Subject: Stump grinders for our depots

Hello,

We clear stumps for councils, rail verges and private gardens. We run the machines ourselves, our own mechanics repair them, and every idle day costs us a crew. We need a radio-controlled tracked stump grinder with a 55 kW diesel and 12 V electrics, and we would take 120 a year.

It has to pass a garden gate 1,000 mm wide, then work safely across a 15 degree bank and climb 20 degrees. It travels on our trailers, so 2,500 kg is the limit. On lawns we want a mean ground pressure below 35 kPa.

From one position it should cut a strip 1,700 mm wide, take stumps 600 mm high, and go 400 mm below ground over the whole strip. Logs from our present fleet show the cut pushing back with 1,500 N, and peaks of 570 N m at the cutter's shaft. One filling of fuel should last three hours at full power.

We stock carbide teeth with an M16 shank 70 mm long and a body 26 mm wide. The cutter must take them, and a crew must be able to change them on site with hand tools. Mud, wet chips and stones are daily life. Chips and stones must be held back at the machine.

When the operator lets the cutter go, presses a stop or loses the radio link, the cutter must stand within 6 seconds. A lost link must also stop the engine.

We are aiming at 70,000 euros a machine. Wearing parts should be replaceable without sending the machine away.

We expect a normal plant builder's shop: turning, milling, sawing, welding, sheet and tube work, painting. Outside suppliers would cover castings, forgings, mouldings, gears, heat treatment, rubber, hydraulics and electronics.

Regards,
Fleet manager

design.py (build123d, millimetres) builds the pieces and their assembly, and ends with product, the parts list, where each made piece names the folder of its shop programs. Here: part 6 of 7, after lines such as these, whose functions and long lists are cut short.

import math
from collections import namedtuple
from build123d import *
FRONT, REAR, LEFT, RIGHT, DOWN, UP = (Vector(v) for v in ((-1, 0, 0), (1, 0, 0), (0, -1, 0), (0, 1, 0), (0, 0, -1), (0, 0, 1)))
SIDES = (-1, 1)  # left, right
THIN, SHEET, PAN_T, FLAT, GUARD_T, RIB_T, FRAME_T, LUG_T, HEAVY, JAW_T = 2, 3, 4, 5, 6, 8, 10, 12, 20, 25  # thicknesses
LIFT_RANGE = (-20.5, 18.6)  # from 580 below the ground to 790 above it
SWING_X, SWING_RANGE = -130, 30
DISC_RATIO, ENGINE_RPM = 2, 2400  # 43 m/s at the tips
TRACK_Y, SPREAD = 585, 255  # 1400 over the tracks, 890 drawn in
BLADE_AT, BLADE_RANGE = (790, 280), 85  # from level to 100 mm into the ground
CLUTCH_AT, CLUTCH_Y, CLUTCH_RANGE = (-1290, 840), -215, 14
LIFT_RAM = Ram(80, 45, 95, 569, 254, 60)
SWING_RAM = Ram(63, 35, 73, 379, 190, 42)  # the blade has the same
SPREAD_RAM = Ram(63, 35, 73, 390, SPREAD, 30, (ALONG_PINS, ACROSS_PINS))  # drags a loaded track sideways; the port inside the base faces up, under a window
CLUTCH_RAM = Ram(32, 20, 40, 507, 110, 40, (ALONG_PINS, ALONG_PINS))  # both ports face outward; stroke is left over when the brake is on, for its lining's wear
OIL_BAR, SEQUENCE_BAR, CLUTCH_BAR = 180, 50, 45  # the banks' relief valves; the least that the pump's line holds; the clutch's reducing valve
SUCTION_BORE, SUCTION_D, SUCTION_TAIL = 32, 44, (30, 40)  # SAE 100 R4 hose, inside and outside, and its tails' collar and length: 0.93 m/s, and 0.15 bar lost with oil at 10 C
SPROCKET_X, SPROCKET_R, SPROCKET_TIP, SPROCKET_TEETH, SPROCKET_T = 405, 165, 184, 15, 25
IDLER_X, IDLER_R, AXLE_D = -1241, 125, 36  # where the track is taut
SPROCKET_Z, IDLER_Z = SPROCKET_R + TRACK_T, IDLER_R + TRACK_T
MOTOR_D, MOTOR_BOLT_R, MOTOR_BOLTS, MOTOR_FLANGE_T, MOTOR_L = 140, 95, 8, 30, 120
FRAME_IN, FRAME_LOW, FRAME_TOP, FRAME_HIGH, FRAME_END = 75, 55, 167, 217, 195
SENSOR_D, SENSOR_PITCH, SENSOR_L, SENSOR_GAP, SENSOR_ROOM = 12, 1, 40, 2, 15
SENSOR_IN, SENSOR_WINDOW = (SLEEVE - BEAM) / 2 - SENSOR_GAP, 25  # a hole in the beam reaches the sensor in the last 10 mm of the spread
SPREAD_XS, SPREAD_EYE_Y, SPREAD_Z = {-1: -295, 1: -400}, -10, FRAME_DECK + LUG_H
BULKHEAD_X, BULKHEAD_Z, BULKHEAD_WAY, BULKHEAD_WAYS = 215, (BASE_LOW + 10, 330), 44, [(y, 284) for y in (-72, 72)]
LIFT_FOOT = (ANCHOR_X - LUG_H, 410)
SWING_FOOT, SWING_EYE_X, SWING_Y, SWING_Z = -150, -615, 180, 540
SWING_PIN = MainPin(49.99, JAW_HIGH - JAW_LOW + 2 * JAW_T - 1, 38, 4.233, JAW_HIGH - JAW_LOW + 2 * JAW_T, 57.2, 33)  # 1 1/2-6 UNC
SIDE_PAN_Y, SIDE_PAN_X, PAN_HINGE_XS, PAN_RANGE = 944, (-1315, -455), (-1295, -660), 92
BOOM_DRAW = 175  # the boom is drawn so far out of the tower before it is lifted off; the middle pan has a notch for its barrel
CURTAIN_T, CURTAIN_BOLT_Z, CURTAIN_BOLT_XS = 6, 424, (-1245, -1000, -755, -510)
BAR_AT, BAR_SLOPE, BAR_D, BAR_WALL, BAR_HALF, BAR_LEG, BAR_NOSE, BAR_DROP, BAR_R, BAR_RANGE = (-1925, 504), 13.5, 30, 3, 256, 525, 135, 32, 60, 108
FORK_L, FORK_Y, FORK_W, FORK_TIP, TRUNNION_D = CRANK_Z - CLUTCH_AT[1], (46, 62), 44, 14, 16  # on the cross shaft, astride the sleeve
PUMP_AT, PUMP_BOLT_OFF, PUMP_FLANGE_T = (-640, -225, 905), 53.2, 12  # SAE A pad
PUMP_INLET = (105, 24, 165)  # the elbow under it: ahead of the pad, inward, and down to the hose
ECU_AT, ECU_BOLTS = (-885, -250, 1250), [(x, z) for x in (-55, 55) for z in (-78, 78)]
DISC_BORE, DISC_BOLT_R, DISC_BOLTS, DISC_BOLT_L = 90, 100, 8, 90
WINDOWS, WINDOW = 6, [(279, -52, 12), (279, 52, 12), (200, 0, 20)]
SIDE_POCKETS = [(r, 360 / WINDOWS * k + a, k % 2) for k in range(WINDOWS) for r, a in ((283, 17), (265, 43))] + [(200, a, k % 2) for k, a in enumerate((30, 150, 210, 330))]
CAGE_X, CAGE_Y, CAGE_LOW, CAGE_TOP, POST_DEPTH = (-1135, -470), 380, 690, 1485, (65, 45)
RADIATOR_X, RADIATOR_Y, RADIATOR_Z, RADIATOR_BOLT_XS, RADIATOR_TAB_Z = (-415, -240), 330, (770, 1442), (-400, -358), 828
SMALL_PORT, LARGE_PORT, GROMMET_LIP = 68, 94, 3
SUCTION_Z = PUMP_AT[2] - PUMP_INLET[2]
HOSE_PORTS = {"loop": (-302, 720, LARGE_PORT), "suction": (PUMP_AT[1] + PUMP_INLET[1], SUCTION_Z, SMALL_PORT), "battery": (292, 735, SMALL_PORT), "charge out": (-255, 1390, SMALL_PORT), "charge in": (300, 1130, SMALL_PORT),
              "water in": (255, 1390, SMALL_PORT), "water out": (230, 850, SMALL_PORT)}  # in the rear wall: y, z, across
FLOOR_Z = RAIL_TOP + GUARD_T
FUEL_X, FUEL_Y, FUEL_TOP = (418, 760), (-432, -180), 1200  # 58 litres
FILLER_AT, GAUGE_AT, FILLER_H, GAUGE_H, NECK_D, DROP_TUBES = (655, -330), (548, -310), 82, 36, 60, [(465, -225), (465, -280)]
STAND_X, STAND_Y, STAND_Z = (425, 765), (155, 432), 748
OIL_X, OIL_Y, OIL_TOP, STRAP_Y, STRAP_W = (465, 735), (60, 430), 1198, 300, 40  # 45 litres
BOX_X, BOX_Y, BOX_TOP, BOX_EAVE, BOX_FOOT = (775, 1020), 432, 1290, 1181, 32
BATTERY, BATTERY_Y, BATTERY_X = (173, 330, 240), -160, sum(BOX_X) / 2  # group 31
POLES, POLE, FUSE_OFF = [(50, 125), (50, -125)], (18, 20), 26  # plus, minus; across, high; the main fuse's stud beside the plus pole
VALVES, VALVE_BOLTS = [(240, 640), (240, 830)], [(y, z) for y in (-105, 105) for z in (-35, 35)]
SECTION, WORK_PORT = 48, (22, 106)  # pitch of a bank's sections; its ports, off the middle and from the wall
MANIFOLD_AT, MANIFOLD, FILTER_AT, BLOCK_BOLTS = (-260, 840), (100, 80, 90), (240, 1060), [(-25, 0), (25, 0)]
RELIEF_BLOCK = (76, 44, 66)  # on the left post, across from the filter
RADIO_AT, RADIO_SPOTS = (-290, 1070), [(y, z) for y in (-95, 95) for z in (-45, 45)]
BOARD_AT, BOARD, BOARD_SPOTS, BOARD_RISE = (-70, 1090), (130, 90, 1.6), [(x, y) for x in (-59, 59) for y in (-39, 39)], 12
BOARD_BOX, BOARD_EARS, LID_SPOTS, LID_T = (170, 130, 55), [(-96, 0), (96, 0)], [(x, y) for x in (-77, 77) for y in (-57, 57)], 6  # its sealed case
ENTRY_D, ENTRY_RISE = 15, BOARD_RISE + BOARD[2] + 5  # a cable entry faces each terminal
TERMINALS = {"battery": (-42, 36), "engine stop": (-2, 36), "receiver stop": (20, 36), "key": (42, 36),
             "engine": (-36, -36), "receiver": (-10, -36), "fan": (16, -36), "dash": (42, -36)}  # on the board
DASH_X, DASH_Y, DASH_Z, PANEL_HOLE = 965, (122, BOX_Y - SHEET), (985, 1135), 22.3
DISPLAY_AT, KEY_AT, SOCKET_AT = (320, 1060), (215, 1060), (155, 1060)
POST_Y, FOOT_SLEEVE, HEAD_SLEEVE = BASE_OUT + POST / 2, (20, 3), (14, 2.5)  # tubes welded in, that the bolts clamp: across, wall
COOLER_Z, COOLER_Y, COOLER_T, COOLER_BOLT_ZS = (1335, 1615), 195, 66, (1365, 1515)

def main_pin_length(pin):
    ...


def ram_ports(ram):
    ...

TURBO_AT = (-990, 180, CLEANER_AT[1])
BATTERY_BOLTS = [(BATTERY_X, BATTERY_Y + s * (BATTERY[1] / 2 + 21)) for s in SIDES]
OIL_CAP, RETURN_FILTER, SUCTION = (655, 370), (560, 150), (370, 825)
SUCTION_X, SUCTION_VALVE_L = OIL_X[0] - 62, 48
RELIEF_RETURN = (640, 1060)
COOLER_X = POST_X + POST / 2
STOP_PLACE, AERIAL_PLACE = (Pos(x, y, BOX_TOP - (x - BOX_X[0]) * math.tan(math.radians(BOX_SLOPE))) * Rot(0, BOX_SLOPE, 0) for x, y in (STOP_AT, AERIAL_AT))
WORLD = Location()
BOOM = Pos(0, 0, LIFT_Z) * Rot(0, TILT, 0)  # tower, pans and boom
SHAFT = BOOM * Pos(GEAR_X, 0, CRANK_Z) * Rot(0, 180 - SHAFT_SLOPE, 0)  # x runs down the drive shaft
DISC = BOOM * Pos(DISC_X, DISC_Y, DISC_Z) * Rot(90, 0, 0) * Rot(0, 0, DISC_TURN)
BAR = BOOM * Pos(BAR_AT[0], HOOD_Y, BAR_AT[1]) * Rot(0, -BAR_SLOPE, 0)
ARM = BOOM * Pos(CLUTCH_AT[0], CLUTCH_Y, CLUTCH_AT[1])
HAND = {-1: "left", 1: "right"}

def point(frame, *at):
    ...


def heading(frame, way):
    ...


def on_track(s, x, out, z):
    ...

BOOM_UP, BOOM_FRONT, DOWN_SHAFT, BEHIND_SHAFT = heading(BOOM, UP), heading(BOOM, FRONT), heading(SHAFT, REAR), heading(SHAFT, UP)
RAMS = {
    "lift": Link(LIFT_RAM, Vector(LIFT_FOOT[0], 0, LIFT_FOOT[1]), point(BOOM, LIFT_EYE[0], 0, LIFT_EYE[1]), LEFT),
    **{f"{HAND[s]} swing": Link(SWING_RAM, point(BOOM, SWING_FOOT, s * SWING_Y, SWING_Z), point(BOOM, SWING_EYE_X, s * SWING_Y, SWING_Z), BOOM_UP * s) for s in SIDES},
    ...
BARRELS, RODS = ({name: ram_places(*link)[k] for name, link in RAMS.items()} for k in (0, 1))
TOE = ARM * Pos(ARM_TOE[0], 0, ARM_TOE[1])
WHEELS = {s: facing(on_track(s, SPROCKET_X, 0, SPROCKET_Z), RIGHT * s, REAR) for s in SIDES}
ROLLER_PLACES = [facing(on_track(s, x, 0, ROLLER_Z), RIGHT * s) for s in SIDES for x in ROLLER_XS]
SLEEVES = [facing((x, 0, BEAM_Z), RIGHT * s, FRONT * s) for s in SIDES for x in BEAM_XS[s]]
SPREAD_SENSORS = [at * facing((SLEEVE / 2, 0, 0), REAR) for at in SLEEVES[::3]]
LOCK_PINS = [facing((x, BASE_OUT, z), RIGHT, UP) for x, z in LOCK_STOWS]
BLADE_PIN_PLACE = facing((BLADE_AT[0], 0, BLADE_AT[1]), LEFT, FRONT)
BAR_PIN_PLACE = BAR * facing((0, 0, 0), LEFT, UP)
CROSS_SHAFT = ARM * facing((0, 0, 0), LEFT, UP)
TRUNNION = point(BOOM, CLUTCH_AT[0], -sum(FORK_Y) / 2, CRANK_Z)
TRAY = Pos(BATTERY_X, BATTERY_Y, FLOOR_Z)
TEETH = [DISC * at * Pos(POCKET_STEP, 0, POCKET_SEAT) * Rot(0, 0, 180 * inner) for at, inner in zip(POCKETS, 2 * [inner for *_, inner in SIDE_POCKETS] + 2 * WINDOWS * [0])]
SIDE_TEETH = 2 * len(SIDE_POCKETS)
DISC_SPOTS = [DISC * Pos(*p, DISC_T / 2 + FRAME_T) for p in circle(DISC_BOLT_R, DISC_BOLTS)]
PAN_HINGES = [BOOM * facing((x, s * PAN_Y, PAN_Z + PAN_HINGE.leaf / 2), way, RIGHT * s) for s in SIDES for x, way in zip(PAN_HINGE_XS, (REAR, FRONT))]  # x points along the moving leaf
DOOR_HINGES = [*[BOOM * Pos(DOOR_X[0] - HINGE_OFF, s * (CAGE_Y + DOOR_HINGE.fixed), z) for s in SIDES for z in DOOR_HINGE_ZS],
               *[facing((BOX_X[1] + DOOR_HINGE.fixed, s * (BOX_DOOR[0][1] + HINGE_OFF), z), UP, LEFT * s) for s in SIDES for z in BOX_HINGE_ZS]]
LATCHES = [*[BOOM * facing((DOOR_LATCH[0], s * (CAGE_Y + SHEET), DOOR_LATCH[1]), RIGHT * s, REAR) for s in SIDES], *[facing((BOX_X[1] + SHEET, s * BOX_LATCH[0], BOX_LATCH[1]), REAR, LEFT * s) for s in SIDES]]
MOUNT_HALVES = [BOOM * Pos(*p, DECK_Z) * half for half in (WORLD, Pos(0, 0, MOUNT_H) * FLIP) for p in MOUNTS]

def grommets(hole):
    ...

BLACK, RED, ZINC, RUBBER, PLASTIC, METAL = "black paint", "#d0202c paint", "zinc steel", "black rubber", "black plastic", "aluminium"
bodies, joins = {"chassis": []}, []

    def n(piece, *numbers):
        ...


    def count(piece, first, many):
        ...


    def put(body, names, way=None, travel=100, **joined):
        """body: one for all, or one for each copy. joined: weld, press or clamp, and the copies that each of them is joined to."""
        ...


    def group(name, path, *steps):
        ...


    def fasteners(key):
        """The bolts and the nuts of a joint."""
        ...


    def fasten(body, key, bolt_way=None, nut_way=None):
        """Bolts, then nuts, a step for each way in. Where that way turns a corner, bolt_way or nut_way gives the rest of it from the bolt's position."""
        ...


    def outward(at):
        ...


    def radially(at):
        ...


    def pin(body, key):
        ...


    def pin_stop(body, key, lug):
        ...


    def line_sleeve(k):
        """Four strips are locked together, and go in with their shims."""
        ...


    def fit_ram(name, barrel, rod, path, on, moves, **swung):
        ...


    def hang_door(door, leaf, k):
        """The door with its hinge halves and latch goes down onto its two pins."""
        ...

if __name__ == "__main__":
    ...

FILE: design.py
    def track_unit(s):
        k, hand, out = (s + 3) // 2, HAND[s], RIGHT * s
        frame, plates, top, rib = f"{hand} frame", n("Inner frame plate", k) + n("Outer frame plate", k), n("Frame top", k), n(f"{hand.title()} motor rib")
        return [
            put(frame, plates[:1]),
            put(frame, n("Abutment", k), out, 200, weld=plates),
            put(frame, plates[1:], out),
            put(frame, top, UP, weld=plates),
            put(frame, rib, UP, weld=plates[:1] + top),
            put(frame, n("Motor keel", k), -out, weld=plates[:1]),
            put(frame, n("Motor cheek", k), -out, weld=rib + n("Motor keel", k)),
            put(frame, n("Lashing ring", k), out, weld=plates[1:]),
            put(frame, n("Spring housing top", k), UP, weld=plates + n("Abutment", k)),
            put(frame, count("Short lug", 5 + 2 * k, 2), UP, weld=top),
            put(frame, count("Beam seat", 2 * k - 1, 2), UP, weld=top),
            *[put(frame, n("Slide beam", j), UP, weld=n("Beam seat", j)) for j in (2 * k - 1, 2 * k)],
            *[put(frame, n("Beam cap", j), out, weld=top + n("Slide beam", j)) for j in (2 * k - 1, 2 * k)],
            put(frame, n("Skid post", k), UP, 200, weld=top),
            put(frame, n("Skid", k), UP, weld=n("Skid post", k)),
            put(frame, n("Skid guide", k), UP, weld=n("Skid", k)),
            *[put(frame, n("Beam plug", j), -out, 40, press=n("Slide beam", j)) for j in (2 * k - 1, 2 * k)],
            put([frame, f"{hand} idler"], n("Tensioner", k) + n("Idler", k), FRONT, 600),
            *fasten(frame, f"{hand} tensioner"),
            *[put([frame, f"roller {j}"], n("Roller axle", j) + n("Roller", j), DOWN) for j in range(6 * k - 5, 6 * k + 1)],
            *fasten(frame, f"{hand} rollers"),
            put([frame, f"{hand} sprocket"], n("Track motor", k) + n("Track hub", k), out, 300),
            *fasten(frame, f"{hand} motor"),
            put(f"{hand} sprocket", n("Sprocket", k), out, 150),
            *fasten(f"{hand} sprocket", f"{hand} sprocket"),
            {**put(frame, n("Track", k)), "in_place": "wound"},  # it is levered over sprocket and idler with the tensioner slack
        ]

    BASE_SIDES, TOWER_SIDES, BOOM_TUBE, NECK = n("Left base side") + n("Right base side"), n("Tower side", 1, 2), n("Boom tube"), n("Neck tube")
    BOOM_DOWN, BOOM_REAR, BAR_UP = -BOOM_UP, -BOOM_FRONT, heading(BAR, UP)
    HALF = len(SIDE_POCKETS)
    LEFT_POCKETS, RIGHT_POCKETS = count("Pocket", 1, HALF) + count("Pocket", SIDE_TEETH + 1, WINDOWS), count("Pocket", HALF + 1, HALF) + count("Pocket", SIDE_TEETH + WINDOWS + 1, WINDOWS)
    order = [
        # Base: MAG welded in a fixture, bored, painted
        put("chassis", BASE_SIDES[:1]),
        put("chassis", n("Bulkhead") + n("Lift anchor"), RIGHT, 300, weld=BASE_SIDES),
        put("chassis", n("Short lug", 5, 6), RIGHT, 200, weld=BASE_SIDES[:1]),
        *group("right side", [RIGHT * 300], put("chassis", BASE_SIDES[1:]), put("chassis", n("Short lug", 3, 4), LEFT, weld=BASE_SIDES[1:])),
        put("chassis", n("Belly plate"), [FRONT * 30, DOWN * 250], weld=BASE_SIDES + n("Bulkhead")),
        put("chassis", n("Short lug", 1, 2), [FRONT * 20, UP * 300], weld=n("Lift anchor")),
        put("chassis", n("Long lug", 3, 4), REAR, 900, weld=n("Bulkhead")),
        pin_stop("chassis", "lift foot", n("Short lug")),
        pin_stop("chassis", "blade foot", n("Long lug", 3)),
        *[step for k, s in enumerate(SIDES) for step in (put("chassis", count("Sleeve", 2 * k + 1, 2), RIGHT * s, 450, weld=BASE_SIDES), put("chassis", n("Pivot boss", k + 1), RIGHT * s, weld=BASE_SIDES[k:k + 1]),
                                                         put("chassis", count("Floor bearer", 2 * k + 1, 2), RIGHT * s, weld=BASE_SIDES[k:k + 1]))],
        *[put("chassis", n(piece, k), way, weld=n("Sleeve", k)) for k, at in enumerate(SLEEVES, 1) for piece, way in (("Liner stop", -at.z_axis.direction), ("Keeper pad", at.z_axis.direction))],
        put("chassis", n("Base top"), UP, 400, weld=BASE_SIDES + n("Belly plate")),
        *[put("chassis", n("Short bush", k), RIGHT * s, press=n("Pivot boss", k)) for k, s in enumerate(SIDES, 1)],
        *[step for k, at in enumerate(SLEEVES) for step in (*line_sleeve(k), put("chassis", n("Liner keeper", k + 1), at.z_axis.direction))],
        *fasten("chassis", "keepers"),
        put("chassis", n("Grease nipple", 3, 4), UP, 50),
        *[put("chassis", n("Proximity sensor", k), [at.z_axis.direction * 15, UP * 300]) for k, at in enumerate(SPREAD_SENSORS, 1)],
        *[step for k in (1, 2) for step in (put(f"lock pin {k}", n("Lock pin", k), RIGHT, 320), put(f"lock pin {k}", n("Lock clip", k), DOWN, 75, snap=n("Lock pin", k)))],
        put("chassis", n("Bulkhead grommet", 1, 2), [FRONT * 50, UP * 300]),
        # The spread cylinders hang on their pins, but never turn on them: barrel and rod go with chassis and track frame
        *[step for k, s in enumerate(SIDES) for step in (put(["chassis", f"{HAND[s]} frame"], n("Spread barrel", k + 1) + n("Spread rod", k + 1), RIGHT * s, 400), *pin("chassis", f"{HAND[s]} spread foot"))],
        put("chassis", n("Base cover"), UP),
        *fasten("chassis", "base cover"),

        # Blade
        *group("blade", [DOWN * 90, REAR * 400],
               put("blade", n("Blade")),
               put("blade", n("Blade tube"), DOWN, weld=n("Blade")),
               put("blade", count("Blade rib", 1, 4) + n("Blade end rib", 1, 2) + n("Blade horn", 1, 2), DOWN, 150, weld=n("Blade") + n("Blade tube")),
               pin_stop("blade", "blade eye", n("Blade horn")),
               *[put("blade", n("Blade bush", k), way, 30, press=n("Blade rib", k)) for k, way in enumerate((LEFT, RIGHT, RIGHT, LEFT), 1)],
               put("blade", count("Grease nipple", 5, 4), FRONT, 30),
               put("blade", n("Wear bar"), UP),
               *fasten("blade", "wear bar")),
        put("chassis", n("Blade pin"), LEFT, 400),
        *[put("chassis", n("Blade washer", k), RIGHT * s, 30) for k, s in enumerate(SIDES, 1)],
        put("chassis", n("Small split pin", 1, 2), BLADE_PIN_PLACE.x_axis.direction, 60),
        *fit_ram("blade", n("Ram barrel", 3), n("Ram rod", 3), [DOWN * 300], "chassis", "blade"),

        # Tower
        *group("tower", [UP * 400],
               put("tower", n("Tower back")),
               put("tower", n("Short lug", 11, 12), BOOM_REAR, weld=n("Tower back")),
               pin_stop("tower", "lift eye", n("Short lug", 11)),
               put("tower", n("Tower jaw", 1, 2), BOOM_FRONT, weld=n("Tower back") + TOWER_SIDES),
               *[put("tower", TOWER_SIDES[k:k + 1], RIGHT * s, weld=n("Tower back")) for k, s in enumerate(SIDES)],
               put("tower", n("Tower web"), BOOM_REAR, weld=TOWER_SIDES),
               put("tower", n("Tower tie", 1, 2), BOOM_REAR, weld=TOWER_SIDES + n("Tower back")),
               put("tower", n("Tower tube"), LEFT, 300, weld=TOWER_SIDES),
               *[put("tower", count("Swing ear", 2 * k + 1, 2), RIGHT * s, weld=TOWER_SIDES[k:k + 1]) for k, s in enumerate(SIDES)],
               *[pin_stop("tower", f"{HAND[s]} swing foot", n("Swing ear", s + 3)) for s in SIDES],
               *[put("tower", n("Long bush", k + 1), RIGHT * s, press=n("Tower tube")) for k, s in enumerate(SIDES)],
               put("tower", n("Grease nipple") + n("Boom sensor", 2), BOOM_REAR, 60)),
        put("chassis", n("Lift pin"), RIGHT, 450),
        put("chassis", n("Lift washer"), LEFT),
        put("chassis", n("Lift nut"), LEFT),
        put("chassis", n("Lift split pin"), REAR),
        put("chassis", n("Boom sensor"), RIGHT, 60),
        *fit_ram("lift", n("Lift barrel"), n("Lift rod"), [UP * 700], "chassis", "tower", turn={"at": (LIFT_FOOT[0], 0, LIFT_FOOT[1]), "axis": RIGHT, "angle": 15}),  # swung down under the ties

        # Track units
        *[step for s in SIDES for step in (*group(f"{HAND[s]} track unit", [RIGHT * s * 500], *track_unit(s)), *pin(f"{HAND[s]} frame", f"{HAND[s]} spread eye"))],

        # Chip pans
        *group("pans", [BOOM_FRONT * 400],
               put("tower", n("Middle pan")),
               put("tower", n("Pan rib", 1, 2), BOOM_DOWN, 200, weld=n("Middle pan")),
               put("tower", n("Pan arm", 1, 2), BOOM_DOWN, 200, weld=n("Middle pan") + n("Pan rib", 1, 2)),
               *[put(f"{HAND[s]} pan", n(f"{HAND[s].title()} pan"), RIGHT * s) for s in SIDES],
               *[put(["tower", f"{HAND[s]} pan"], n("Pan hinge pin", k) + n("Pan hinge socket", k), BOOM_UP, 40) for k, s in enumerate((-1, -1, 1, 1), 1)]),
        *fasten("tower", "pan arms"),

        # Boom: MAG welded in a fixture, bored, painted
        *group("boom", [BOOM_FRONT * BOOM_DRAW, BOOM_UP * 900],
               put("boom", BOOM_TUBE),
               put("boom", n("Boom end"), BOOM_REAR, weld=BOOM_TUBE),
               put("boom", NECK, BOOM_FRONT, weld=BOOM_TUBE),
               put("boom", n("Neck flange"), DOWN_SHAFT, weld=NECK),
               put("boom", n("Neck rib", 1, 2), RIGHT, weld=NECK),
               put("boom", n("Lock socket"), LEFT, weld=NECK),
               *[put("boom", n("Lug pad", k + 1), RIGHT * s, weld=BOOM_TUBE) for k, s in enumerate(SIDES)],
               *[put("boom", count("Swing lug", 2 * k + 1, 2), RIGHT * s, weld=n("Lug pad", k + 1)) for k, s in enumerate(SIDES)],
               *[pin_stop("boom", f"{HAND[s]} swing eye", n("Swing lug", s + 3)) for s in SIDES],
               put("boom", n("Deck"), BOOM_UP, weld=BOOM_TUBE + n("Boom end") + n("Lug pad", 1, 2)),
               put("boom", n("Root plate"), BOOM_DOWN, weld=BOOM_TUBE + n("Boom end")),
               put("boom", n("Swing barrel"), BOOM_UP, 300, weld=n("Deck") + n("Root plate")),
               *[put("boom", count("Deck gusset", 2 * k + 1, 2), BOOM_DOWN, 150, weld=BOOM_TUBE + n("Deck")) for k in (0, 1)],
               put("boom", n("Long lug", 1, 2), BOOM_DOWN, 150, weld=n("Deck")),
               put("boom", n("Stop post"), BOOM_UP, weld=n("Deck")),
               put("boom", n("Nose plate"), BOOM_UP, weld=BOOM_TUBE + NECK),
               put("boom", n("Hood"), LEFT, 300, weld=NECK),
               put("boom", n("Hood skirt"), BOOM_DOWN, 300, weld=n("Hood")),
               put("boom", n("Hood cheek"), [BOOM_DOWN * 10 + BOOM_FRONT * 10, RIGHT * 200], weld=n("Hood") + NECK),
               *[put("boom", n("Bumper tab", k + 1), RIGHT * s, weld=n(side)) for k, (s, side) in enumerate(zip(SIDES, ("Hood skirt", "Hood cheek")))],
               put("boom", n("Bar tube"), LEFT, 600, weld=n("Hood")),
               put("boom", n("Anchor foot"), BOOM_UP, weld=n("Hood")),
               put("boom", n("Spring anchor"), BOOM_UP, 200, weld=n("Anchor foot")),
               put("tower", n("Bearing sleeve"), BOOM_UP, 300),
               *[step for k, way in ((1, BOOM_DOWN), (2, BOOM_UP)) for step in (
                   put(["boom", "tower"], n("Bearing cup", k) + n("Bearing cone", k), way), put("boom", n("Grease seal", k), way, press=n("Swing barrel")), put("tower", n("Seal ring", k), way))],
               put("boom", n("Grease nipple", 2), LEFT, 60)),
        put("tower", n("Swing shim"), BOOM_FRONT, 150),
        put("tower", n("Swing pin"), [BOOM_DOWN * (main_pin_length(SWING_PIN) + 25), FRONT * 1000, LEFT * 1100]),
        put("tower", n("Swing washer"), BOOM_UP, 150),
        put("tower", n("Swing nut"), BOOM_UP, 150),
        put("tower", n("Swing split pin"), BOOM_FRONT),
        *[step for k, s in enumerate(SIDES, 1) for step in fit_ram(f"{HAND[s]} swing", n("Ram barrel", k), n("Ram rod", k), [RIGHT * s * 300], "tower", "boom")],

        # Engine, clutch and upper gearbox
        *[put("boom", n("Engine mount plate", k) + n("Engine mount rubber", k), BOOM_UP) for k in range(1, 5)],
        *group("power unit", [BOOM_UP * 900],
               put(["boom", "crankshaft"], n("Engine") + n("Crankshaft")),
               put(["boom", "crankshaft", "clutch arm", "brake cup", "brake cup"], n("Clutch housing") + n("Clutch shaft") + n("Cross shaft") + n("Brake cup") + n("Brake lining"), BOOM_FRONT),
               *fasten("boom", "bell", radially),
               put(["boom", "crankshaft", "drive shaft"], n("Upper gearcase") + n("Upper input") + n("Upper output"), BOOM_FRONT),
               *fasten("boom", "upper gearbox", radially),
               put("boom", n("Pump"), [BOOM_FRONT * 40, LEFT * 200]),
               *fasten("boom", "pump"),
               put("boom", n("Engine controller"), LEFT),
               *fasten("boom", "controller")),
        *[put("boom", n("Engine mount plate", k) + n("Engine mount rubber", k), [BOOM_UP * 15, *outward(at.position)]) for k, at in enumerate(MOUNT_HALVES[4:], 5)],
        *fasten("boom", "front mounts", outward, outward),
        *fasten("boom", "rear mounts", nut_way=outward),

        # Drive shaft, lower gearbox and disc
        *group("lower gearbox", [DOWN_SHAFT * 750],
               put(["boom", "drive shaft", "disc"], n("Lower gearcase") + n("Lower input") + n("Lower output")),
               put("drive shaft", n("Drive shaft") + n("Slip yoke"), -DOWN_SHAFT)),
        put("boom", n("Neck plug"), BEHIND_SHAFT, 40, snap=NECK),
        *fasten("boom", "lower gearbox"),
        put("boom", n("Gearbox guard"), DOWN_SHAFT, 250),
        *fasten("boom", "gearbox guard"),
        put("disc", n("Disc spacer"), LEFT, 250),
        *group("toothed disc", [LEFT * 70, BOOM_DOWN * 190, LEFT * 400],
               put("disc", n("Disc")),
               put("disc", LEFT_POCKETS, LEFT, 50),
               put("disc", RIGHT_POCKETS, RIGHT, 50),
               put("disc", count("Side tooth", 1, HALF) + count("Left lead tooth", 1, WINDOWS), LEFT),
               put("disc", count("Side tooth", HALF + 1, HALF) + count("Right lead tooth", 1, WINDOWS), RIGHT),
               *[put("disc", [name.replace("Pocket", "Lock nut") for name in names], way, 50) for names, way in ((LEFT_POCKETS, RIGHT), (RIGHT_POCKETS, LEFT))]),
        *group("retainer", [LEFT * 300], put("disc", n("Disc retainer")), put("disc", n("Dust cover"), LEFT, 40, weld=n("Disc retainer"))),
        put("disc", count("Disc bolt", 1, DISC_BOLTS), LEFT, 200),
        *[put("disc", n("Lock nut", k), [RIGHT * 30, FRONT * 700 if at.position.Z > DISC.position.Z + 60 else DOWN * 600]) for k, at in enumerate(DISC_SPOTS, len(TEETH) + 1)],
        put("boom", n("Wheel catch"), [RIGHT * 5, BOOM_DOWN * 600]),
        *fasten("boom", "wheel catch"),

        # Clutch linkage
        *group("stop bolt", [BOOM_FRONT * 40, LEFT * 300], put("boom", fasteners("clutch stop")[0]), put("boom", fasteners("stop lock")[1], BOOM_REAR)),
        put("boom", fasteners("clutch stop")[1], [BOOM_REAR * 30, LEFT * 300]),
        put("clutch arm", n("Key"), BOOM_UP, 300),
        *group("clutch arm", [LEFT * 150],
               put("clutch arm", n("Arm hub")),
               *[put("clutch arm", n("Clutch arm", k + 1), RIGHT * s, weld=n("Arm hub")) for k, s in enumerate(SIDES)],
               put("clutch arm", n("Set screw"), heading(CROSS_SHAFT, RIGHT), 60)),
        *fit_ram("clutch", n("Clutch barrel"), n("Clutch rod"), [BOOM_DOWN * 40, BOOM_FRONT * 135, LEFT * 900], "boom", "clutch arm"),
        put("spring link", n("Spring link"), [BOOM_FRONT * 60, BOOM_DOWN * 30, LEFT * 900]),
        *pin("clutch arm", "spring"),
        *group("spade bolt", [BOOM_REAR * 70, BOOM_UP * 200], put("boom", n("Spade bolt")), put("boom", fasteners("spade lock")[1], BOOM_FRONT)),
        put("boom", n("Clutch spring"), BOOM_UP),
        *fasten("boom", "spade bolt"),

        # Shaft covers and guard bar
        *group("back cover", [RIGHT * 400], put("boom", n("Back cover")), *[put("boom", n("Clinch nut", k), LEFT * s, 30, press=n("Back cover")) for k, s in enumerate(SIDES, 1)]),
        *group("shaft cover", [BEHIND_SHAFT * -300],
               put("boom", n("Shaft cover")),
               *[put("boom", count("Clinch nut", k, 2), way, 30, press=n("Shaft cover")) for k, way in ((3, RIGHT), (5, BEHIND_SHAFT))],
               put("boom", n("Shaft cover side"), RIGHT, weld=n("Shaft cover"))),
        *fasten("boom", "shaft cover"),
        *fasten("boom", "back cover"),
        put("boom", n("Side hatch"), LEFT, 300),
        put("boom", n("Front hatch"), -BEHIND_SHAFT),
        *fasten("boom", "hatches"),
        put("boom", n("Bumper", 1, 2), BAR_UP),
        *group("guard bar", [BOOM_FRONT * 60 + BOOM_UP * 20, BOOM_UP * 300], put("guard bar", n("Guard bar")), put("guard bar", n("Bar ear", 1, 2), heading(BAR, REAR), weld=n("Guard bar"))),
        put("boom", n("Bar shim", 1, 2), BAR_UP, 60),
        put("boom", n("Bar pin"), LEFT, 600),
        *[put("boom", n("Bar shim", k), RIGHT * s, 30) for k, s in enumerate(SIDES, 3)],
        put("boom", n("Small split pin", 3, 4), BAR_PIN_PLACE.x_axis.direction, 60),

        # Cage, radiator and air cleaner
        *group("front wall", [BOOM_UP * 1000],
               put("boom", n("Front wall")),
               *[put("boom", n("Clinch nut", 8 + s), LEFT * s, 30, press=n("Front wall")) for s in SIDES],
               put("boom", n("Cleaner bracket"), BOOM_FRONT, weld=n("Front wall")),
               *[put("boom", count("Door hinge pin", 2 * k + 1, 2), RIGHT * s, 30, weld=n("Front wall")) for k, s in enumerate(SIDES)]),
        *group("rear wall", [BOOM_UP * 1000],
               put("boom", n("Rear wall")),
               *[put("boom", n("Clinch nut", 9 + s), LEFT * s, 30, press=n("Rear wall")) for s in SIDES],
               put("boom", count("Radiator tab", 1, 4), BOOM_REAR, weld=n("Rear wall")),
               put("boom", n("Large grommet") + count("Small grommet", 1, len(grommets(SMALL_PORT))), BOOM_REAR, 30)),
        *fasten("boom", "cage feet", outward),
        put("boom", n("Radiator"), [BOOM_REAR * 130, BOOM_UP * 800]),
        *fasten("boom", "radiator"),
        *group("air cleaner", [BOOM_FRONT * 150],
               put("boom", n("Intake elbow")),
               *[put("boom", n("Hose clamp", k), way, 50, clamp=n("Intake elbow")) for k, way in ((1, LEFT), (2, BOOM_REAR))],
               put("boom", n("Air cleaner"), LEFT)),
        *fasten("boom", "air cleaner"),
        *[put("boom", n("Sill stiffener", k), RIGHT * s) for k, s in enumerate(SIDES, 1)],
        *fasten("boom", "braces", lambda at: [RIGHT * math.copysign(80, at.Y) + BOOM_UP * 70, BOOM_UP * 80, *outward(at)]),
        *[step for k, s in enumerate(SIDES, 1) for step in group(
            f"{HAND[s]} sill", [BOOM_DOWN * 5, RIGHT * s * 100], put("boom", n("Sill", k)), put("boom", count("Cage buffer", 2 * k - 1, 2), BOOM_DOWN, 30), *fasten("boom", f"{HAND[s]} buffers"))],
        *fasten("boom", "sills", nut_way=lambda at: [BOOM_REAR * math.copysign(40, sum(CAGE_X) / 2 - at.X), BOOM_UP * 100, BOOM_REAR * math.copysign(30, sum(CAGE_X) / 2 - at.X), *outward(at)]),
        *fasten("boom", "sill stiffeners", nut_way=lambda at: [BOOM_UP * 90, *outward(at)]),
        *[step for k, s in enumerate(SIDES, 1) for step in hang_door(f"{HAND[s]} cage door", n("Cage door", k), k)],
        *group("roof", [BOOM_UP * 200], put("boom", n("Roof")), put("boom", n("Hoop foot"), BOOM_UP, weld=n("Roof")), put("boom", n("Roof hoop"), BOOM_UP, weld=n("Hoop foot"))),
        *fasten("boom", "roof"),
        put("boom", n("Rain cap"), BOOM_UP, clamp=n("Engine")),

        # Floor, tanks, control box and cooler
        *group("floor", [UP * 400],
               put("chassis", n("Floor")),
               put("chassis", n("Tank stand leg") + n("Battery tray"), UP, weld=n("Floor")),
               put("chassis", n("Tank stand"), UP, weld=n("Floor") + n("Tank stand leg")),
               put("chassis", n("Battery pad"), UP, glue=n("Battery tray")),
               put("chassis", n("Battery"), UP),
               put("chassis", n("Main fuse"), UP, clamp=n("Battery")),
               *group("battery strap", [UP * 300], put("chassis", n("Battery strap")), put("chassis", n("Strap pad"), DOWN, 300, glue=n("Battery strap"))),
               *fasten("chassis", "battery strap")),
        *fasten("chassis", "floor"),
        *group("fuel tank", [UP * 800],
               put("chassis", n("Fuel tank shell")),
               put("chassis", n("Fuel tank top"), RIGHT, 300, weld=n("Fuel tank shell")),
               put("chassis", n("Fuel tank base"), DOWN, weld=n("Fuel tank shell") + n("Fuel tank top")),
               put("chassis", n("Filler neck") + n("Gauge neck") + n("Drop tube", 1, 2), UP, 750, weld=n("Fuel tank top")),
               put("chassis", n("Holder rail"), FRONT, 40, weld=n("Fuel tank shell")),
               put("chassis", n("Filler cap") + n("Fuel gauge"), UP),
               put("chassis", n("Manual holder"), FRONT),
               *fasten("chassis", "manual holder")),
        *fasten("chassis", "fuel tank", lambda at: [FRONT * 60, UP * 900] if at.X < FUEL_X[0] else [UP * 900]),
        put("chassis", n("Oil tank"), UP, 500),
        *group("tank strap", [UP * 600], put("chassis", n("Tank strap")), put("chassis", n("Strap pad", 2), DOWN, 500, glue=n("Tank strap"))),
        *fasten("chassis", "tank strap"),

        *group("control box", [UP * 900],
               put("chassis", n("Box wall")),
               put("chassis", n("Dash"), REAR, 300, weld=n("Box wall") + n("Box side", 2)),
               put("chassis", n("Box frame"), DOWN, weld=n("Box wall")),
               *[put("chassis", n("Box side", k + 1), RIGHT * s, weld=n("Box wall") + n("Box frame")) for k, s in enumerate(SIDES)],
               put("chassis", count("Door hinge pin", 5, 4), REAR, 30, weld=n("Box frame")),
               put("chassis", n("Clinch nut", 11, 12), FRONT, 30, press=n("Box frame")),
               *fasten("chassis", "box sides", nut_way=lambda at: [REAR * (sum(BOX_X) / 2 - at.X), LEFT * (0.8 * at.Y), DOWN * 900]),
               *group("board box", [REAR * 20, DOWN * 60 + LEFT * 80, REAR * 250],
                      put("chassis", n("Board box")),
                      put("chassis", n("Relay board"), REAR),
                      put("chassis", count("Board screw", 1, 4), REAR),
                      put("chassis", n("Board lid"), REAR),
                      put("chassis", count("Lid screw", 1, 4), REAR)),
               *fasten("chassis", "board box", lambda at: [REAR * 80, LEFT * (200 + at.Y), REAR * 250]),
               put("chassis", n("Edge trim"), FRONT, 30),
               put("chassis", n("Valve bank", 1, 2) + n("Clutch manifold"), REAR, 300),
               *fasten("chassis", "valves"),
               *[put("chassis", n("Radio mount plate", k, k + 4) + n("Radio mount rubber", k), REAR, 300) for k in range(1, 5)],
               *fasten("chassis", "radio mounts"),
               put("chassis", n("Receiver"), [REAR * 20, DOWN * 80 + RIGHT * 20, REAR * 250]),
               *fasten("chassis", "receiver"),
               put("chassis", n("Stop button") + n("Stop head"), STOP_PLACE.z_axis.direction),
               put("chassis", n("Aerial"), STOP_PLACE.z_axis.direction),
               put("chassis", n("Panel nut", 5, 9), -STOP_PLACE.z_axis.direction, 50),
               put("chassis", n("Display") + n("Key switch") + n("Power socket"), REAR, 150),
               put("chassis", n("Panel nut", 6, 7, 8), [FRONT * 50, LEFT * 375, REAR * 200])),
        *fasten("chassis", "box", lambda at: [UP * 45, LEFT * math.copysign(30, at.Y), REAR * 400], outward),
        *[step for k, s in enumerate(SIDES, 1) for step in hang_door(f"{HAND[s]} box door", n("Box door", k), k + 2)],
        *fasten("chassis", "door stops"),
        *group("cooler", [UP * 1300],
               put("chassis", n("Cooler core") + n("Cooler fan")),
               *[step for k, s in enumerate(SIDES) for post in [n("Cooler post", k + 1)] for step in group(
                   f"{HAND[s]} post", [FRONT * 100], put("chassis", post), put("chassis", count("Foot sleeve", 2 * k + 1, 2), RIGHT * s, 60, weld=post), put("chassis", count("Head sleeve", 4 * k + 1, 4), FRONT, 60, weld=post))],
               *fasten("chassis", "cooler"),
               put("chassis", n("Pressure filter"), REAR),
               *fasten("chassis", "pressure filter"),
               put("chassis", n("Relief valve"), REAR),
               *fasten("chassis", "relief valve")),
        *fasten("chassis", "posts"),

        # Curtains
        *[put("tower", n(piece, k), [RIGHT * s * 20, BOOM_DOWN * 30, RIGHT * s * 700]) for k, s in enumerate(SIDES, 1) for piece in ("Inner curtain", "Curtain strap")],
        *fasten("tower", "inner curtains"),
        *[step for k, s in enumerate(SIDES) for pan in [f"{HAND[s]} pan"] for step in (
            put(pan, n(f"{HAND[s].title()} curtain"), RIGHT * s), put(pan, count("Curtain washer", 4 * k + 1, 4), RIGHT * s, 30), put(pan, count("Cord eye", 2 * k + 1, 2), RIGHT * s, 40),
            *fasten(pan, f"{HAND[s]} cord eyes"), *fasten(pan, f"{HAND[s]} curtain"))],
        put("chassis", n("Transmitter"), UP),
    ]
    joins += [[f"Pan hinge {half}-{k}", f"{pan} pan-1", "weld"] for k, side in enumerate(("Left", "Left", "Right", "Right"), 1) for half, pan in (("pin", "Middle"), ("socket", side))]
    joins += [[f"Bearing cup-{k}", "Swing barrel-1", "press"] for k in (1, 2)]

    # ============================================================ motion
    def hinge(name, on, moves, at, axis, limits=None, **more):
        return {"name": name, "type": "hinge", "on": on, "moves": moves, "at": at, "axis": axis, **({"range": limits} if limits else {}), **more}

    def ram_joints(name, on):
        ram, foot, eye, axis = RAMS[name]
        out = (eye - foot).length - ram.closed
        return [hinge(f"{name} barrel", on, f"{name} barrel", foot, axis),
                {"name": f"{name} rod", "type": "slide", "on": f"{name} barrel", "moves": f"{name} rod", "at": eye, "axis": (eye - foot).normalized(), "range": [-out, ram.stroke - out]}]

    def door_joints(door, on, k, axis, opens, leaf):
        return [hinge(door, on, door, DOOR_HINGES[2 * k].position, axis, [0, opens], after={f"{door} latch": 90}, holds_by="hand"),
                hinge(f"{door} latch", door, f"{door} latch", LATCHES[k].position, LATCHES[k].z_axis.direction, holds_by=n("Latch cam", k + 1) + leaf)]

    LINKAGES = {"lift": ("chassis", "tower"), "left swing": ("tower", "boom"), "right swing": ("tower", "boom"), "blade": ("chassis", "blade"), "clutch": ("boom", "clutch arm")}
    joints = [
        *[{"name": f"{HAND[s]} spread", "type": "slide", "on": "chassis", "moves": f"{HAND[s]} frame", "at": RAMS[f"{HAND[s]} spread"].eye, "axis": LEFT * s, "range": [0, SPREAD]} for s in SIDES],
        *[hinge(f"{HAND[s]} track", f"{HAND[s]} frame", f"{HAND[s]} sprocket", WHEELS[s].position, LEFT) for s in SIDES],
        *[hinge(f"{HAND[s]} idler", f"{HAND[s]} frame", f"{HAND[s]} idler", on_track(s, IDLER_X, 0, IDLER_Z), LEFT) for s in SIDES],
        *[hinge(f"roller {k}", f"{HAND[1 if at.position.Y > 0 else -1]} frame", f"roller {k}", at.position, LEFT) for k, at in enumerate(ROLLER_PLACES, 1)],
        hinge("lift", "chassis", "tower", BOOM.position, RIGHT, LIFT_RANGE),
        hinge("swing", "tower", "boom", point(BOOM, SWING_X, 0, SWING_Z), BOOM_UP, [-SWING_RANGE, SWING_RANGE]),
        hinge("disc", "boom", "disc", DISC.position, LEFT, after={"clutch": CLUTCH_RANGE}),
        hinge("drive shaft", "boom", "drive shaft", SHAFT.position, DOWN_SHAFT),
        hinge("crankshaft", "boom", "crankshaft", SHAFT.position, BOOM_FRONT),
        hinge("clutch", "boom", "clutch arm", ARM.position, LEFT, [0, CLUTCH_RANGE]),
        {"name": "brake", "type": "slide", "on": "boom", "moves": "brake cup", "at": TRUNNION, "axis": BOOM_FRONT, "range": [0, FORK_L * math.tan(math.radians(CLUTCH_RANGE))]},
        hinge("spring link", "clutch arm", "spring link", TOE.position, LEFT, slack=True),
        *[hinge(f"lock pin {k}", "chassis", f"lock pin {k}", at.position, RIGHT, slack=True) for k, at in enumerate(LOCK_PINS, 1)],
        hinge("blade", "chassis", "blade", Vector(BLADE_AT[0], 0, BLADE_AT[1]), RIGHT, [0, BLADE_RANGE]),
        *[joint for name, (on, _) in LINKAGES.items() for joint in ram_joints(name, on)],
        hinge("guard bar", "boom", "guard bar", BAR.position, RIGHT, [0, BAR_RANGE], holds_by="load"),
        *[hinge(f"{HAND[s]} pan", "tower", f"{HAND[s]} pan", PAN_HINGES[s + 1].position, BOOM_REAR * s, [0, PAN_RANGE], holds_by="hand") for s in SIDES],
        *[joint for k, s in enumerate(SIDES) for joint in door_joints(f"{HAND[s]} cage door", "boom", k, BOOM_UP * s, 186, n("Rear wall"))],
        *[joint for k, s in enumerate(SIDES, 2) for joint in door_joints(f"{HAND[s]} box door", "chassis", k, UP * s, 196, n("Box frame"))],
    ]

    def pull(ram, bar=OIL_BAR):
        return bar / 10 * math.pi / 4 * (ram.bore ** 2 - ram.rod ** 2)

    def push(ram):
        return OIL_BAR / 10 * math.pi / 4 * ram.bore ** 2

    def drive(joint, by, peak, speed, **more):
        return {"joint": joint, "by": by, "rated": round(0.85 * peak), "peak": round(peak), "speed": speed, **more}

    # A cylinder's peak is its force at the relief pressure times its shortest lever in metres; seals and hoses leave 0.85 of it as the rating.
    drives = [
        *[drive(f"{HAND[s]} track", n("Track motor", k) + n("Track hub", k), 1800, 370, brake=True) for k, s in enumerate(SIDES, 1)],  # the torque in the low range, the speed in the high
        *[drive(f"{HAND[s]} spread", n("Spread barrel", k) + n("Spread rod", k), pull(SPREAD_RAM), 60) for k, s in enumerate(SIDES, 1)],
        drive("lift", n("Lift barrel") + n("Lift rod"), 0.31 * pull(LIFT_RAM), 12, brake=True),  # the brake is the cylinder's counterbalance valve
        drive("swing", n("Ram barrel") + n("Ram rod"), 0.135 * (push(SWING_RAM) + pull(SWING_RAM)), 20),  # one cylinder pushes while the other pulls; only the left is named
        drive("blade", n("Ram barrel", 3) + n("Ram rod", 3), 0.09 * pull(SWING_RAM), 30),
        drive("clutch", n("Clutch barrel") + n("Clutch rod"), 0.275 * pull(CLUTCH_RAM, CLUTCH_BAR), 5),  # the speed going in, through the orifice
        {"joint": "disc", "by": n("Engine") + n("Crankshaft"), "rated": 420, "peak": 570, "speed": 6 * ENGINE_RPM / DISC_RATIO, "brake": True},
    ]

    # ============================================================ hoses and cables
    def run(body, frame, d, *corners):
        """Straight from corner to corner, and bent round each at a little over three diameters."""
        points = [point(frame, *corner) for corner in corners]
        ways = [(b - a).normalized() for a, b in zip(points, points[1:])]
        through = [[body, points[0], ways[0]]]
        for k, (p, way, on) in enumerate(zip(points[1:], ways, ways[1:]), 1):
            room = min((p - through[-1][1]).length, (points[k + 1] - p).length / (1 if k == len(ways) - 1 else 2))
            back = min(3.3 * d * math.tan(math.radians(way.get_angle(on)) / 2), room - 1)
            through += [[body, p - way * back, way], [body, p + on * back, on]]
        return [*through, [body, points[-1], ways[-1]]]

    def line(d, *corners, then=(), finish=RUBBER):
        """It starts on the chassis; between its last corner and what follows it hangs free."""
        return {"d": d, "finish": finish, "through": run("chassis", WORLD, d, *corners) + list(then)}

    def on_boom(d, *corners, finish=RUBBER):
        return {"d": d, "finish": finish, "through": run("boom", BOOM, d, *corners)}

    def loop_foot(lane):
        x, z = LOOP_X + lane[1], LOOP_Z - lane[1]
        return [(x, lane[0], z + 70), (LOOP_X - 70, lane[0], z), (LOOP_X - 140, lane[0], z + 10)]

    def into_loop(lane, z):
        """Across behind the posts, and down into the slack loop."""
        return [(LOOP_X + lane[1], lane[2], z), (LOOP_X + lane[1], lane[0], z), *loop_foot(lane)]

    def out_of_loop(d, lane, port, *corners):
        """Up onto the boom, and in through a port of the cage."""
        y, z = lane[0] * 0.95, HOSE_PORTS[port][1] + 5 - lane[1]
        return run("boom", BOOM, d, (-285 - 0.4 * lane[1], y, z - 75), (-365 - 0.4 * lane[1], y, z), (-500, lane[0], z), *corners)

    def work_port(bank, section, side):
        """From a valve's port round to the window in the box's wall; the sections' hoses lie side by side."""
        y, z = VALVES[bank][0] + SECTION * (section - 1), VALVES[bank][1] + side * WORK_PORT[0]
        turn, lane = BOX_X[0] + SHEET + WORK_PORT[1] + 52 + 24 * section, WINDOW_LANES[bank] - 25 * section
        return [(BOX_X[0] + SHEET + WORK_PORT[1], y, z), (turn, y, z), (turn, lane, z)], lane, z

    def to_port(name, k, reach=25, way=None):
        """The last straight into a cylinder's port; way points out of its elbow, if it has one, in the barrel's coordinates."""
        ram = RAMS[name].ram
        at, out = ram_ports(ram)[k], ram.ports[k]
        return run(f"{name} barrel" if name in LINKAGES else "chassis", BARRELS[name], 1, *([at + out * ELBOW_H + way * reach, at + out * ELBOW_H] if way else [at + out * reach]), at)

    def terminal(name, pole, out=0, clear=25):
        """From one mouth of a terminal block on the board, through its entry in the sealed case, and away from the wall."""
        (across, up), x = TERMINALS[name], BOX_X[0] + SHEET + ENTRY_RISE
        y, z = BOARD_AT[0] + across + 2.54 * pole, BOARD_AT[1] + math.copysign(BOARD_BOX[1] / 2 + clear, up)
        return [(x, y, BOARD_AT[1] + up + math.copysign(5, up)), (x, y, z), *[(BOX_X[0] + out, y, z)] * bool(out)]

    def stop_contact(s, pole):
        return [point(STOP_PLACE, 4 * s, 4 * pole, z) for z in (-90, -47)]

    def stop_relay(pole):
        """Up out of the receiver, from one end of its stop relay's contact."""
        return [(835, RADIO_AT[0] + 8 * pole, RADIO_AT[1] + z) for z in (55, 95)]

    def track_hose(s, side):
        start, lane, z = work_port(0, 1 - s, side)
        x = DROP_X - 12 * side
        return line(15, *start, (700, lane, z), (560, s * 92, z), (x, s * 92, z), (x, s * 92, 280 - 12 * side), (500, s * 150, 280 - 12 * side),
                    then=run(f"{HAND[s]} frame", WORLD, 15, *[on_track(s, SPROCKET_X + x, -FRAME_IN - MOTOR_L + 22, SPROCKET_Z - 20 * side) for x in (90, 45)]))

    def case_drain(s):
        x, y = 530 + 20 * s, OIL_Y[0] + 45
        return line(10, (x, y, STAND_Z), (x, y, 690), *[(x, -92, 690)] * (s < 0), (DROP_X + 26, s * 92, 690), (DROP_X + 26, s * 92, 250), (500, s * 150, 250),
                    then=run(f"{HAND[s]} frame", WORLD, 10, *[on_track(s, SPROCKET_X + x, -FRAME_IN - MOTOR_L + 22, SPROCKET_Z) for x in (90, 45)]))

    def spread_hose(side):
        start, lane, z = work_port(0, 1, side)
        return line(10, *start, (DROP_X - 12 * side, lane, z), (DROP_X - 12 * side, *spread_tee(side)[1:]), spread_tee(side))

    def spread_tee(side):
        """Behind the sleeves, where the base is open, each of the two lines forks to both cylinders."""
        return SPREAD_TEE_X, BULKHEAD_WAYS[1][0] + 8 * side, OVER_SLEEVES

    def piston_branch(s):
        at, z = point(BARRELS[f"{HAND[s]} spread"], *ram_ports(SPREAD_RAM)[0]), OVER_SLEEVES + 26
        return line(10, spread_tee(-1), (10, at.Y, z), (at.X, at.Y, z), at)

    def rod_branch(s):
        """Out through the barrel's hole in the base's side, along the barrel, and round into its port."""
        at, (x, y, z) = point(BARRELS[f"{HAND[s]} spread"], *ram_ports(SPREAD_RAM)[1]), spread_tee(1)
        lane, high = SPREAD_XS[s] + 35 * s, SPREAD_Z + 30
        return line(10, (x, y, z), (10, 45 - 10 * s, z + 8), (lane, 45 - 10 * s, z + 8) if s < 0 else (lane, -45, z + 8), (lane, s * 85, high), (lane, s * 155, high), (at.X + s * 45, at.Y - s * 60, at.Z), (at.X + s * 45, at.Y, at.Z), at)

    def lift_hose(side):
        start, lane, z = work_port(1, 0, side)
        x = sum(p.X for p in ram_ports(LIFT_RAM)) / 2 + 25 * side
        return line(15, *start, (680, lane, z), then=run("lift barrel", BARRELS["lift"], 15, (x, 0, LIFT_RAM.tube / 2 + 70), (x, 0, LIFT_RAM.tube / 2 + 32)))

    def swing_hose(s, side):
        start, lane, z = work_port(1, 1, side)
        path = into_loop((s * 272, -12 * side + 6, lane), z)
        return line(15, *([*start, *path] if s < 0 else path), then=to_port(f"{HAND[s]} swing", (1 - s * side) // 2))

    def blade_hose(side):
        start, lane, z = work_port(1, 2, side)
        x = DROP_X - 12 * side
        return line(13, *start, (560, lane, z), (460, -68, z - 60), (x, -68, z - 60), (x, -68, 420), then=to_port("blade", (1 - side) // 2, way=None if side > 0 else FRONT))

    def clutch_hose(side):
        y, lane, z = MANIFOLD_AT[0] + 20 * side, (-250, 6 - 12 * side, -25 + 8 * side), 925 + 8 * side
        high = SWING_Z + 8 * side
        return line(11, (806, y, MANIFOLD_AT[1] + MANIFOLD[1] / 2), (806, y, z), (815, lane[2], z), *into_loop(lane, z),
                    then=run("boom", BOOM, 11, (-250, -290, high + 25), (-420, -290, high), (-930 - 92 * side, -290, high)) + to_port("clutch", (1 + side) // 2, 8))

    def fuel_line(k):
        x, y = DROP_TUBES[k]
        lane = (-326, 14 * k - 4, y)
        return line(12, (x - 32, y, FUEL_TOP + 25), (LOOP_X + lane[1], y, FUEL_TOP + 25), (LOOP_X + lane[1], lane[0], 1000), *loop_foot(lane),
                    then=out_of_loop(12, lane, "loop", (-1010, -322, 729 - 14 * k), (-1010, -322, 1080 - 50 * k), (-1010, -230, 1080 - 50 * k)))

    def battery_cable(k, end, finish):
        (x, y, z), lane = point(TRAY, *POLES[k], THIN + CURTAIN_T + BATTERY[2]), (300 - 16 * k, 16 * k - 3, -35 + 16 * k)
        return line(13, (x, y, z), (x, y, 778), *[(x, lane[2], 778)] * k, *into_loop((lane[0], lane[1] + 45, lane[2]), 778), then=out_of_loop(13, lane, "battery", *end), finish=finish)

    def coil_lead(bank, section, side):
        x, y, z = BOX_X[0] + 90, VALVES[bank][0] + SECTION * (section - 1), VALVES[bank][1] + 72 * side
        return line(5, (825, -260, RADIO_AT[1] - 55), (825, -260, 945), (x, -180, 945), (x, 116, 945), (x, 116, z), (x, y, z), (x - 23, y, z))

    def sensor_lead(k, *corners, then=()):
        """From the receiver, through the window, and down behind the left post."""
        y = -252 + 6 * k
        return line(5, (825, y, RADIO_AT[1] - 55), (825, y, 960), (815, -46, 945), (600, -46, 945), (375, -108, 700), *corners, then=then)

    def sensor_end(at, deep, reach):
        return [point(at, 0, 0, SENSOR_L - deep + z) for z in (reach, 0)]

    def bungee(s, k, low, finish):
        """An elastic cord, and the wire hook at its end."""
        x, y = CURTAIN_BOLT_XS[k], SIDE_PAN_Y + CURTAIN_T
        flare = [(x, s * (y + 8), 40), (x, s * (y + 34), low)] if low < 0 else [(x, s * (y + 8), low)]
        hook = [flare[-1], *[(x + ahead, flare[-1][1] + s * 10, low - drop) for ahead, drop in ((0, 45), (26, 45), (26, 20))]]
        return [{"d": 10, "finish": finish, "through": run(f"{HAND[s]} pan", BOOM, 10, (x, s * (y + 19), CURTAIN_BOLT_Z - 15), (x, s * (y + 8), 300), *flare)},
                {"d": 4, "finish": ZINC, "through": run(f"{HAND[s]} pan", BOOM, 4, *hook)}]

    def port(name, x):
        return x, *HOSE_PORTS[name][:2]

    # From the posts to the cage the hoses hang free, with slack for full depth and swing; their points there only lay them out
    LOOP_X, LOOP_Z, DROP_X, WINDOW_LANES, OVER_SLEEVES = 326, 600, 352, (95, 40), BULKHEAD_WAYS[0][1]  # hose runs inside the machine
    SPREAD_TEE_X, ELBOW_H = 130, 16
    PRESSURE, HARNESS, SIGNALS, RED_WIRE, BLUE = (-300, 22, 0), (-300, -8, -30), (-283, -9, -14), "red rubber", "#2f55b5 rubber"
    EARTH, MANIFOLD_SIDE = BATTERY_BOLTS[0], MANIFOLD_AT[0] + MANIFOLD[0] / 2
    PLUS, MINUS = (tuple(point(TRAY, *p, THIN + CURTAIN_T + BATTERY[2] - 10)) for p in POLES)

    # Rails, all 12 V from the 100 Ah battery, which the engine's 90 A alternator charges; an earth lead bonds the chassis to its minus pole:
    #   starter and alternator, 400 A while cranking: two 50 mm2 cables, through the right loop to the solenoid and the block.
    #   socket, 10 A: its own blade fuse on the pole clamp, and two wires.
    #   board, 20 A: the 30 A main fuse and two 4 mm2 wires. F1 (5 A) feeds the key switch, and the key the display, relay K3 and the stop button.
    #   engine, 4 A: F2 and relay K1, by the harness in the left loop to the engine controller, and its loom to starter relay, injectors and sensors.
    #   signals: the key's start contact goes to the display; a CAN lead runs from there to the receiver, and on through the left loop to the engine controller.
    #   receiver, 5 A: F3 and relay K2; a coaxial lead goes to the aerial. Its drivers feed the twelve valve coils and the clutch coil (1.5 A each, three at a time) by a lead each.
    #   Its four inputs read: left track out, right track out, boom up, boom straight; a broken lead reads as no. The tracks draw in only with the boom up and straight.
    #   Until both are out again it refuses swing and clutch, and stops the lift where the boom sensor drops out: the middle pan stays off the tracks, and the machine upright.
    #   One contact of the stop button opens the coil of K1 and the other that of K2: engine off, valves centred, clutch out. The clutch spring then brakes the disc, with neither oil nor current.
    #   The receiver's stop relay lies in series with the first contact and K1's coil: the transmitter's stop button, or a lost link, stops engine and pump whatever a spool does.
    #   The receiver puts the clutch in after a 2 s press, and only while the CAN lead reads under 1000 rpm. It raises the pressure over 4 s, so that some 100 N m bring the disc up.
    #   fan, 10 A: F4 and relay K3, by a two-core lead to the oil cooler's thermostat and fan.
    # Oil, 45 l/min at 180 bar: tank, 32 mm bore suction hose, pump, relief valve (210 bar, with its own hose to the tank), pressure filter, clutch manifold,
    # upper bank (lift, swing, blade), its carry-over to the lower bank (right track, spread, left track), cooler, return filter.
    # All the oil passes the manifold's sequence valve, which holds 50 bar for the clutch while the banks are centred; its drain
    # goes to the tank. Each bank has its own tank port, so that their relief pressures do not add. The two swing cylinders are cross-connected; the track brakes lift
    # with the drive pressure, and each motor's case drains to the tank. A cable with several cores is drawn as one, and hoses without their fittings
    cables = [
        # The suction hose arches between the posts: 1600 mm lie between the tank and the cage's rear wall, for the 1530 that full depth and swing ask
        line(SUCTION_D, (SUCTION_X, SUCTION[0] - SUCTION_VALVE_L - sum(SUCTION_TAIL), SUCTION[1]), (SUCTION_X, 75, SUCTION[1]), (SUCTION_X, 75, 1200), (225, 85, 1200),
             then=run("boom", BOOM, SUCTION_D, (-170, 200, SUCTION_Z), (-322, 200, SUCTION_Z), port("suction", -322), port("suction", PUMP_AT[0] - PUMP_INLET[0] + sum(SUCTION_TAIL)))),
        line(24, (LOOP_X + PRESSURE[1], -POST_Y - RELIEF_BLOCK[1] / 2, FILTER_AT[1]), *into_loop(PRESSURE, FILTER_AT[1])[1:], then=out_of_loop(24, PRESSURE, "loop", (-820, -258, 703), (-820, -250, PUMP_AT[2] - 60))),
        line(21, *[(LOOP_X + PRESSURE[1], y, FILTER_AT[1]) for y in (RELIEF_BLOCK[1] / 2 - POST_Y, POST_Y - 38)]),
        line(21, (COOLER_X + RELIEF_BLOCK[2], -POST_Y, FILTER_AT[1]), (440, -POST_Y, FILTER_AT[1]), (500, -110, RELIEF_RETURN[1]), (RELIEF_RETURN[0], -110, RELIEF_RETURN[1]), (RELIEF_RETURN[0], OIL_Y[0] - 12, RELIEF_RETURN[1])),
        line(21, (COOLER_X + 84, POST_Y, FILTER_AT[1]), (450, POST_Y, FILTER_AT[1]), (450, 10, 975), (600, 10, 892), (850, 10, 892), (850, -110, 892), (850, -160, 864), (850, MANIFOLD_SIDE, 864)),
        line(21, (835, MANIFOLD_SIDE, VALVES[1][1]), (835, VALVES[1][0] - 120, VALVES[1][1])),
        line(11, (795, MANIFOLD_SIDE, 812), (795, -150, 812), (795, -110, 705), (795, -40, 705), (700, -40, 705), (600, OIL_Y[0] + 45, 690), (600, OIL_Y[0] + 45, STAND_Z)),
        *[line(21, (820, y, VALVES[1][1] - 50), (820, y, VALVES[0][1] + 50)) for y in (340, 140)],  # carry-over, and the tank ports with the return's tee
        line(21, (820, 140, 738), (820, 10, 738), (700, 10, 738), (600, -120, 735), (395, -135, 740), (COOLER_X + 36, -COOLER_Y - 32, 900), (COOLER_X + 36, -COOLER_Y - 32, COOLER_Z[0] - 10)),
        line(21, (COOLER_X + 36, COOLER_Y + 32, COOLER_Z[1] - 120), (COOLER_X + 36, COOLER_Y + 32, 1260), (425, RETURN_FILTER[1], 1235), (RETURN_FILTER[0] - 62, RETURN_FILTER[1], 1235)),
        *[case_drain(s) for s in SIDES],
        *[hose(side) for hose in (lift_hose, blade_hose, spread_hose, clutch_hose) for side in SIDES],
        *[hose(s, side) for hose in (swing_hose, track_hose) for s in SIDES for side in SIDES],
        *[branch(s) for branch in (piston_branch, rod_branch) for s in SIDES],
        *[fuel_line(k) for k in (0, 1)],
        on_boom(48, (-660, -115, 1215), (-655, -245, 1245), port("charge out", -600), port("charge out", RADIATOR_X[0]), finish="#d9622b rubber"),
        on_boom(48, (TURBO_AT[0] + 28, TURBO_AT[1] + 35, TURBO_AT[2] - 63), port("charge in", TURBO_AT[0] + 28), port("charge in", RADIATOR_X[0])),
        on_boom(40, (-630, 85, 1280), port("water in", -600), port("water in", RADIATOR_X[0])),
        on_boom(40, (-640, 135, 880), port("water out", -590), port("water out", RADIATOR_X[0])),

        battery_cable(0, [(-800, 295, 745), (-800, 200, 920), (-930, 200, 920)], RED_WIRE),
        battery_cable(1, [(-700, 284, 727), (-700, 250, 850), (-700, 135, 850)], RUBBER),
        on_boom(8, (-740, 215, 1020), (-810, 215, 1020), (-880, 205, 938), (-930, 205, 938), finish=RED_WIRE),
        line(5, *terminal("battery", -1, 105), (880, -114, 1040), (PLUS[0] + FUSE_OFF, PLUS[1], 900), (PLUS[0] + FUSE_OFF, PLUS[1], PLUS[2] + 22), finish=RED_WIRE),
        line(4, (DASH_X - 45, SOCKET_AT[0] - 4, SOCKET_AT[1]), (895, SOCKET_AT[0] - 4, SOCKET_AT[1]), (895, 60, 1020), (PLUS[0] + FUSE_OFF, PLUS[1] - FUSE_OFF, 900),
             (PLUS[0] + FUSE_OFF, PLUS[1] - FUSE_OFF, PLUS[2] + 22), finish=RED_WIRE),
        line(4, (DASH_X - 45, SOCKET_AT[0] + 4, SOCKET_AT[1]), (885, SOCKET_AT[0] + 4, SOCKET_AT[1]), (885, 60, 1020), (995, MINUS[1], 900), (995, *MINUS[1:]), (MINUS[0] + 9, *MINUS[1:])),
        line(8, (MINUS[0], MINUS[1] - 9, MINUS[2]), (MINUS[0], EARTH[1] - 25, MINUS[2]), (MINUS[0], EARTH[1] - 25, FLOOR_Z + 50), (EARTH[0] + 40, EARTH[1], FLOOR_Z + 8), (EARTH[0] + 8, EARTH[1], FLOOR_Z + 8)),
        line(5, *terminal("battery", 1, 115), (890, -109, 1040), (987, MINUS[1], 900), (987, *MINUS[1:]), (MINUS[0] + 9, *MINUS[1:])),
        *[line(3, *terminal("key", pole, 100), (875, KEY_AT[0] + 4 * pole, 1150), (875, KEY_AT[0] + 4 * pole, KEY_AT[1]), (DASH_X - 47, KEY_AT[0] + 4 * pole, KEY_AT[1]), finish=RED_WIRE) for pole in SIDES],
        *[line(3, *terminal(name, pole, 125), *stop_contact(s, pole), finish=RED_WIRE) for s, name, pole in ((-1, "engine stop", 1), (1, "receiver stop", -1), (1, "receiver stop", 1))],
        line(3, *stop_relay(-1), *stop_contact(-1, -1), finish=RED_WIRE),
        line(3, *terminal("engine stop", -1, 75), *stop_relay(1)[::-1], finish=RED_WIRE),
        line(6, *terminal("dash", 0, 85), (860, *DISPLAY_AT), (DASH_X - 30, *DISPLAY_AT)),
        line(5, *[point(AERIAL_PLACE, 0, 0, z) for z in (-20, -55)], (828, RADIO_AT[0] + 55, 1210), (828, RADIO_AT[0] + 55, RADIO_AT[1] + 70)),
        line(3, (DASH_X - 47, KEY_AT[0], KEY_AT[1] - 5), (895, KEY_AT[0], KEY_AT[1] - 5), (895, DISPLAY_AT[0], DISPLAY_AT[1] - 6), (DASH_X - 30, DISPLAY_AT[0], DISPLAY_AT[1] - 6)),
        line(5, (DASH_X - 30, DISPLAY_AT[0], DISPLAY_AT[1] + 6), (885, DISPLAY_AT[0], DISPLAY_AT[1] + 6), (885, DISPLAY_AT[0], 1160), (885, -330, 1160), (825, -330, 1160), (825, -330, RADIO_AT[1] + 55)),
        line(7, (825, -280, RADIO_AT[1] - 55), (825, -280, 985), (880, -200, 975), (880, SIGNALS[2], 975), *into_loop(SIGNALS, 975),
             then=out_of_loop(7, SIGNALS, "loop", (-865, -283, 734), (-865, -318, 800), (-865, -318, 1060), (-865, -268, 1130), (-865, -268, ECU_AT[2] - 65))),
        on_boom(12, (ECU_AT[0] - 65, -268, ECU_AT[2]), (ECU_AT[0] - 115, -268, ECU_AT[2]), (ECU_AT[0] - 115, -200, 1225), (ECU_AT[0] - 115, -115, 1225)),
        line(7, *terminal("receiver", 0, clear=50), (825, -225, 975), (825, -225, RADIO_AT[1] - 55)),
        line(7, *terminal("fan", 0, clear=45), (790, -38, 980), (377, -42, 980), (377, -42, COOLER_Z[0] + 15)),
        line(14, *terminal("engine", 0, clear=65), (BOX_X[0] + SHEET + ENTRY_RISE + 25, HARNESS[2], 960), *into_loop(HARNESS, 960), then=out_of_loop(14, HARNESS, "loop", (-920, -303, 733), (-920, -303, 1080), (-900, -268, 1130), (-900, -268, ECU_AT[2] - 65))),
        line(5, (825, -300, RADIO_AT[1] - 55), (825, -300, 975), (950, -280, 960), (950, *MANIFOLD_AT), (BOX_X[0] + SHEET + MANIFOLD[2] + 55, *MANIFOLD_AT)),
        *[coil_lead(bank, section, side) for bank in (0, 1) for section in range(3) for side in SIDES],
        *[sensor_lead(k, (375, -108, 330), (300, *BULKHEAD_WAYS[0]), (x, *BULKHEAD_WAYS[0]), *sensor_end(SPREAD_SENSORS[k], SENSOR_IN, reach)) for k, x, reach in ((0, 170, 55), (1, -738, 21))],
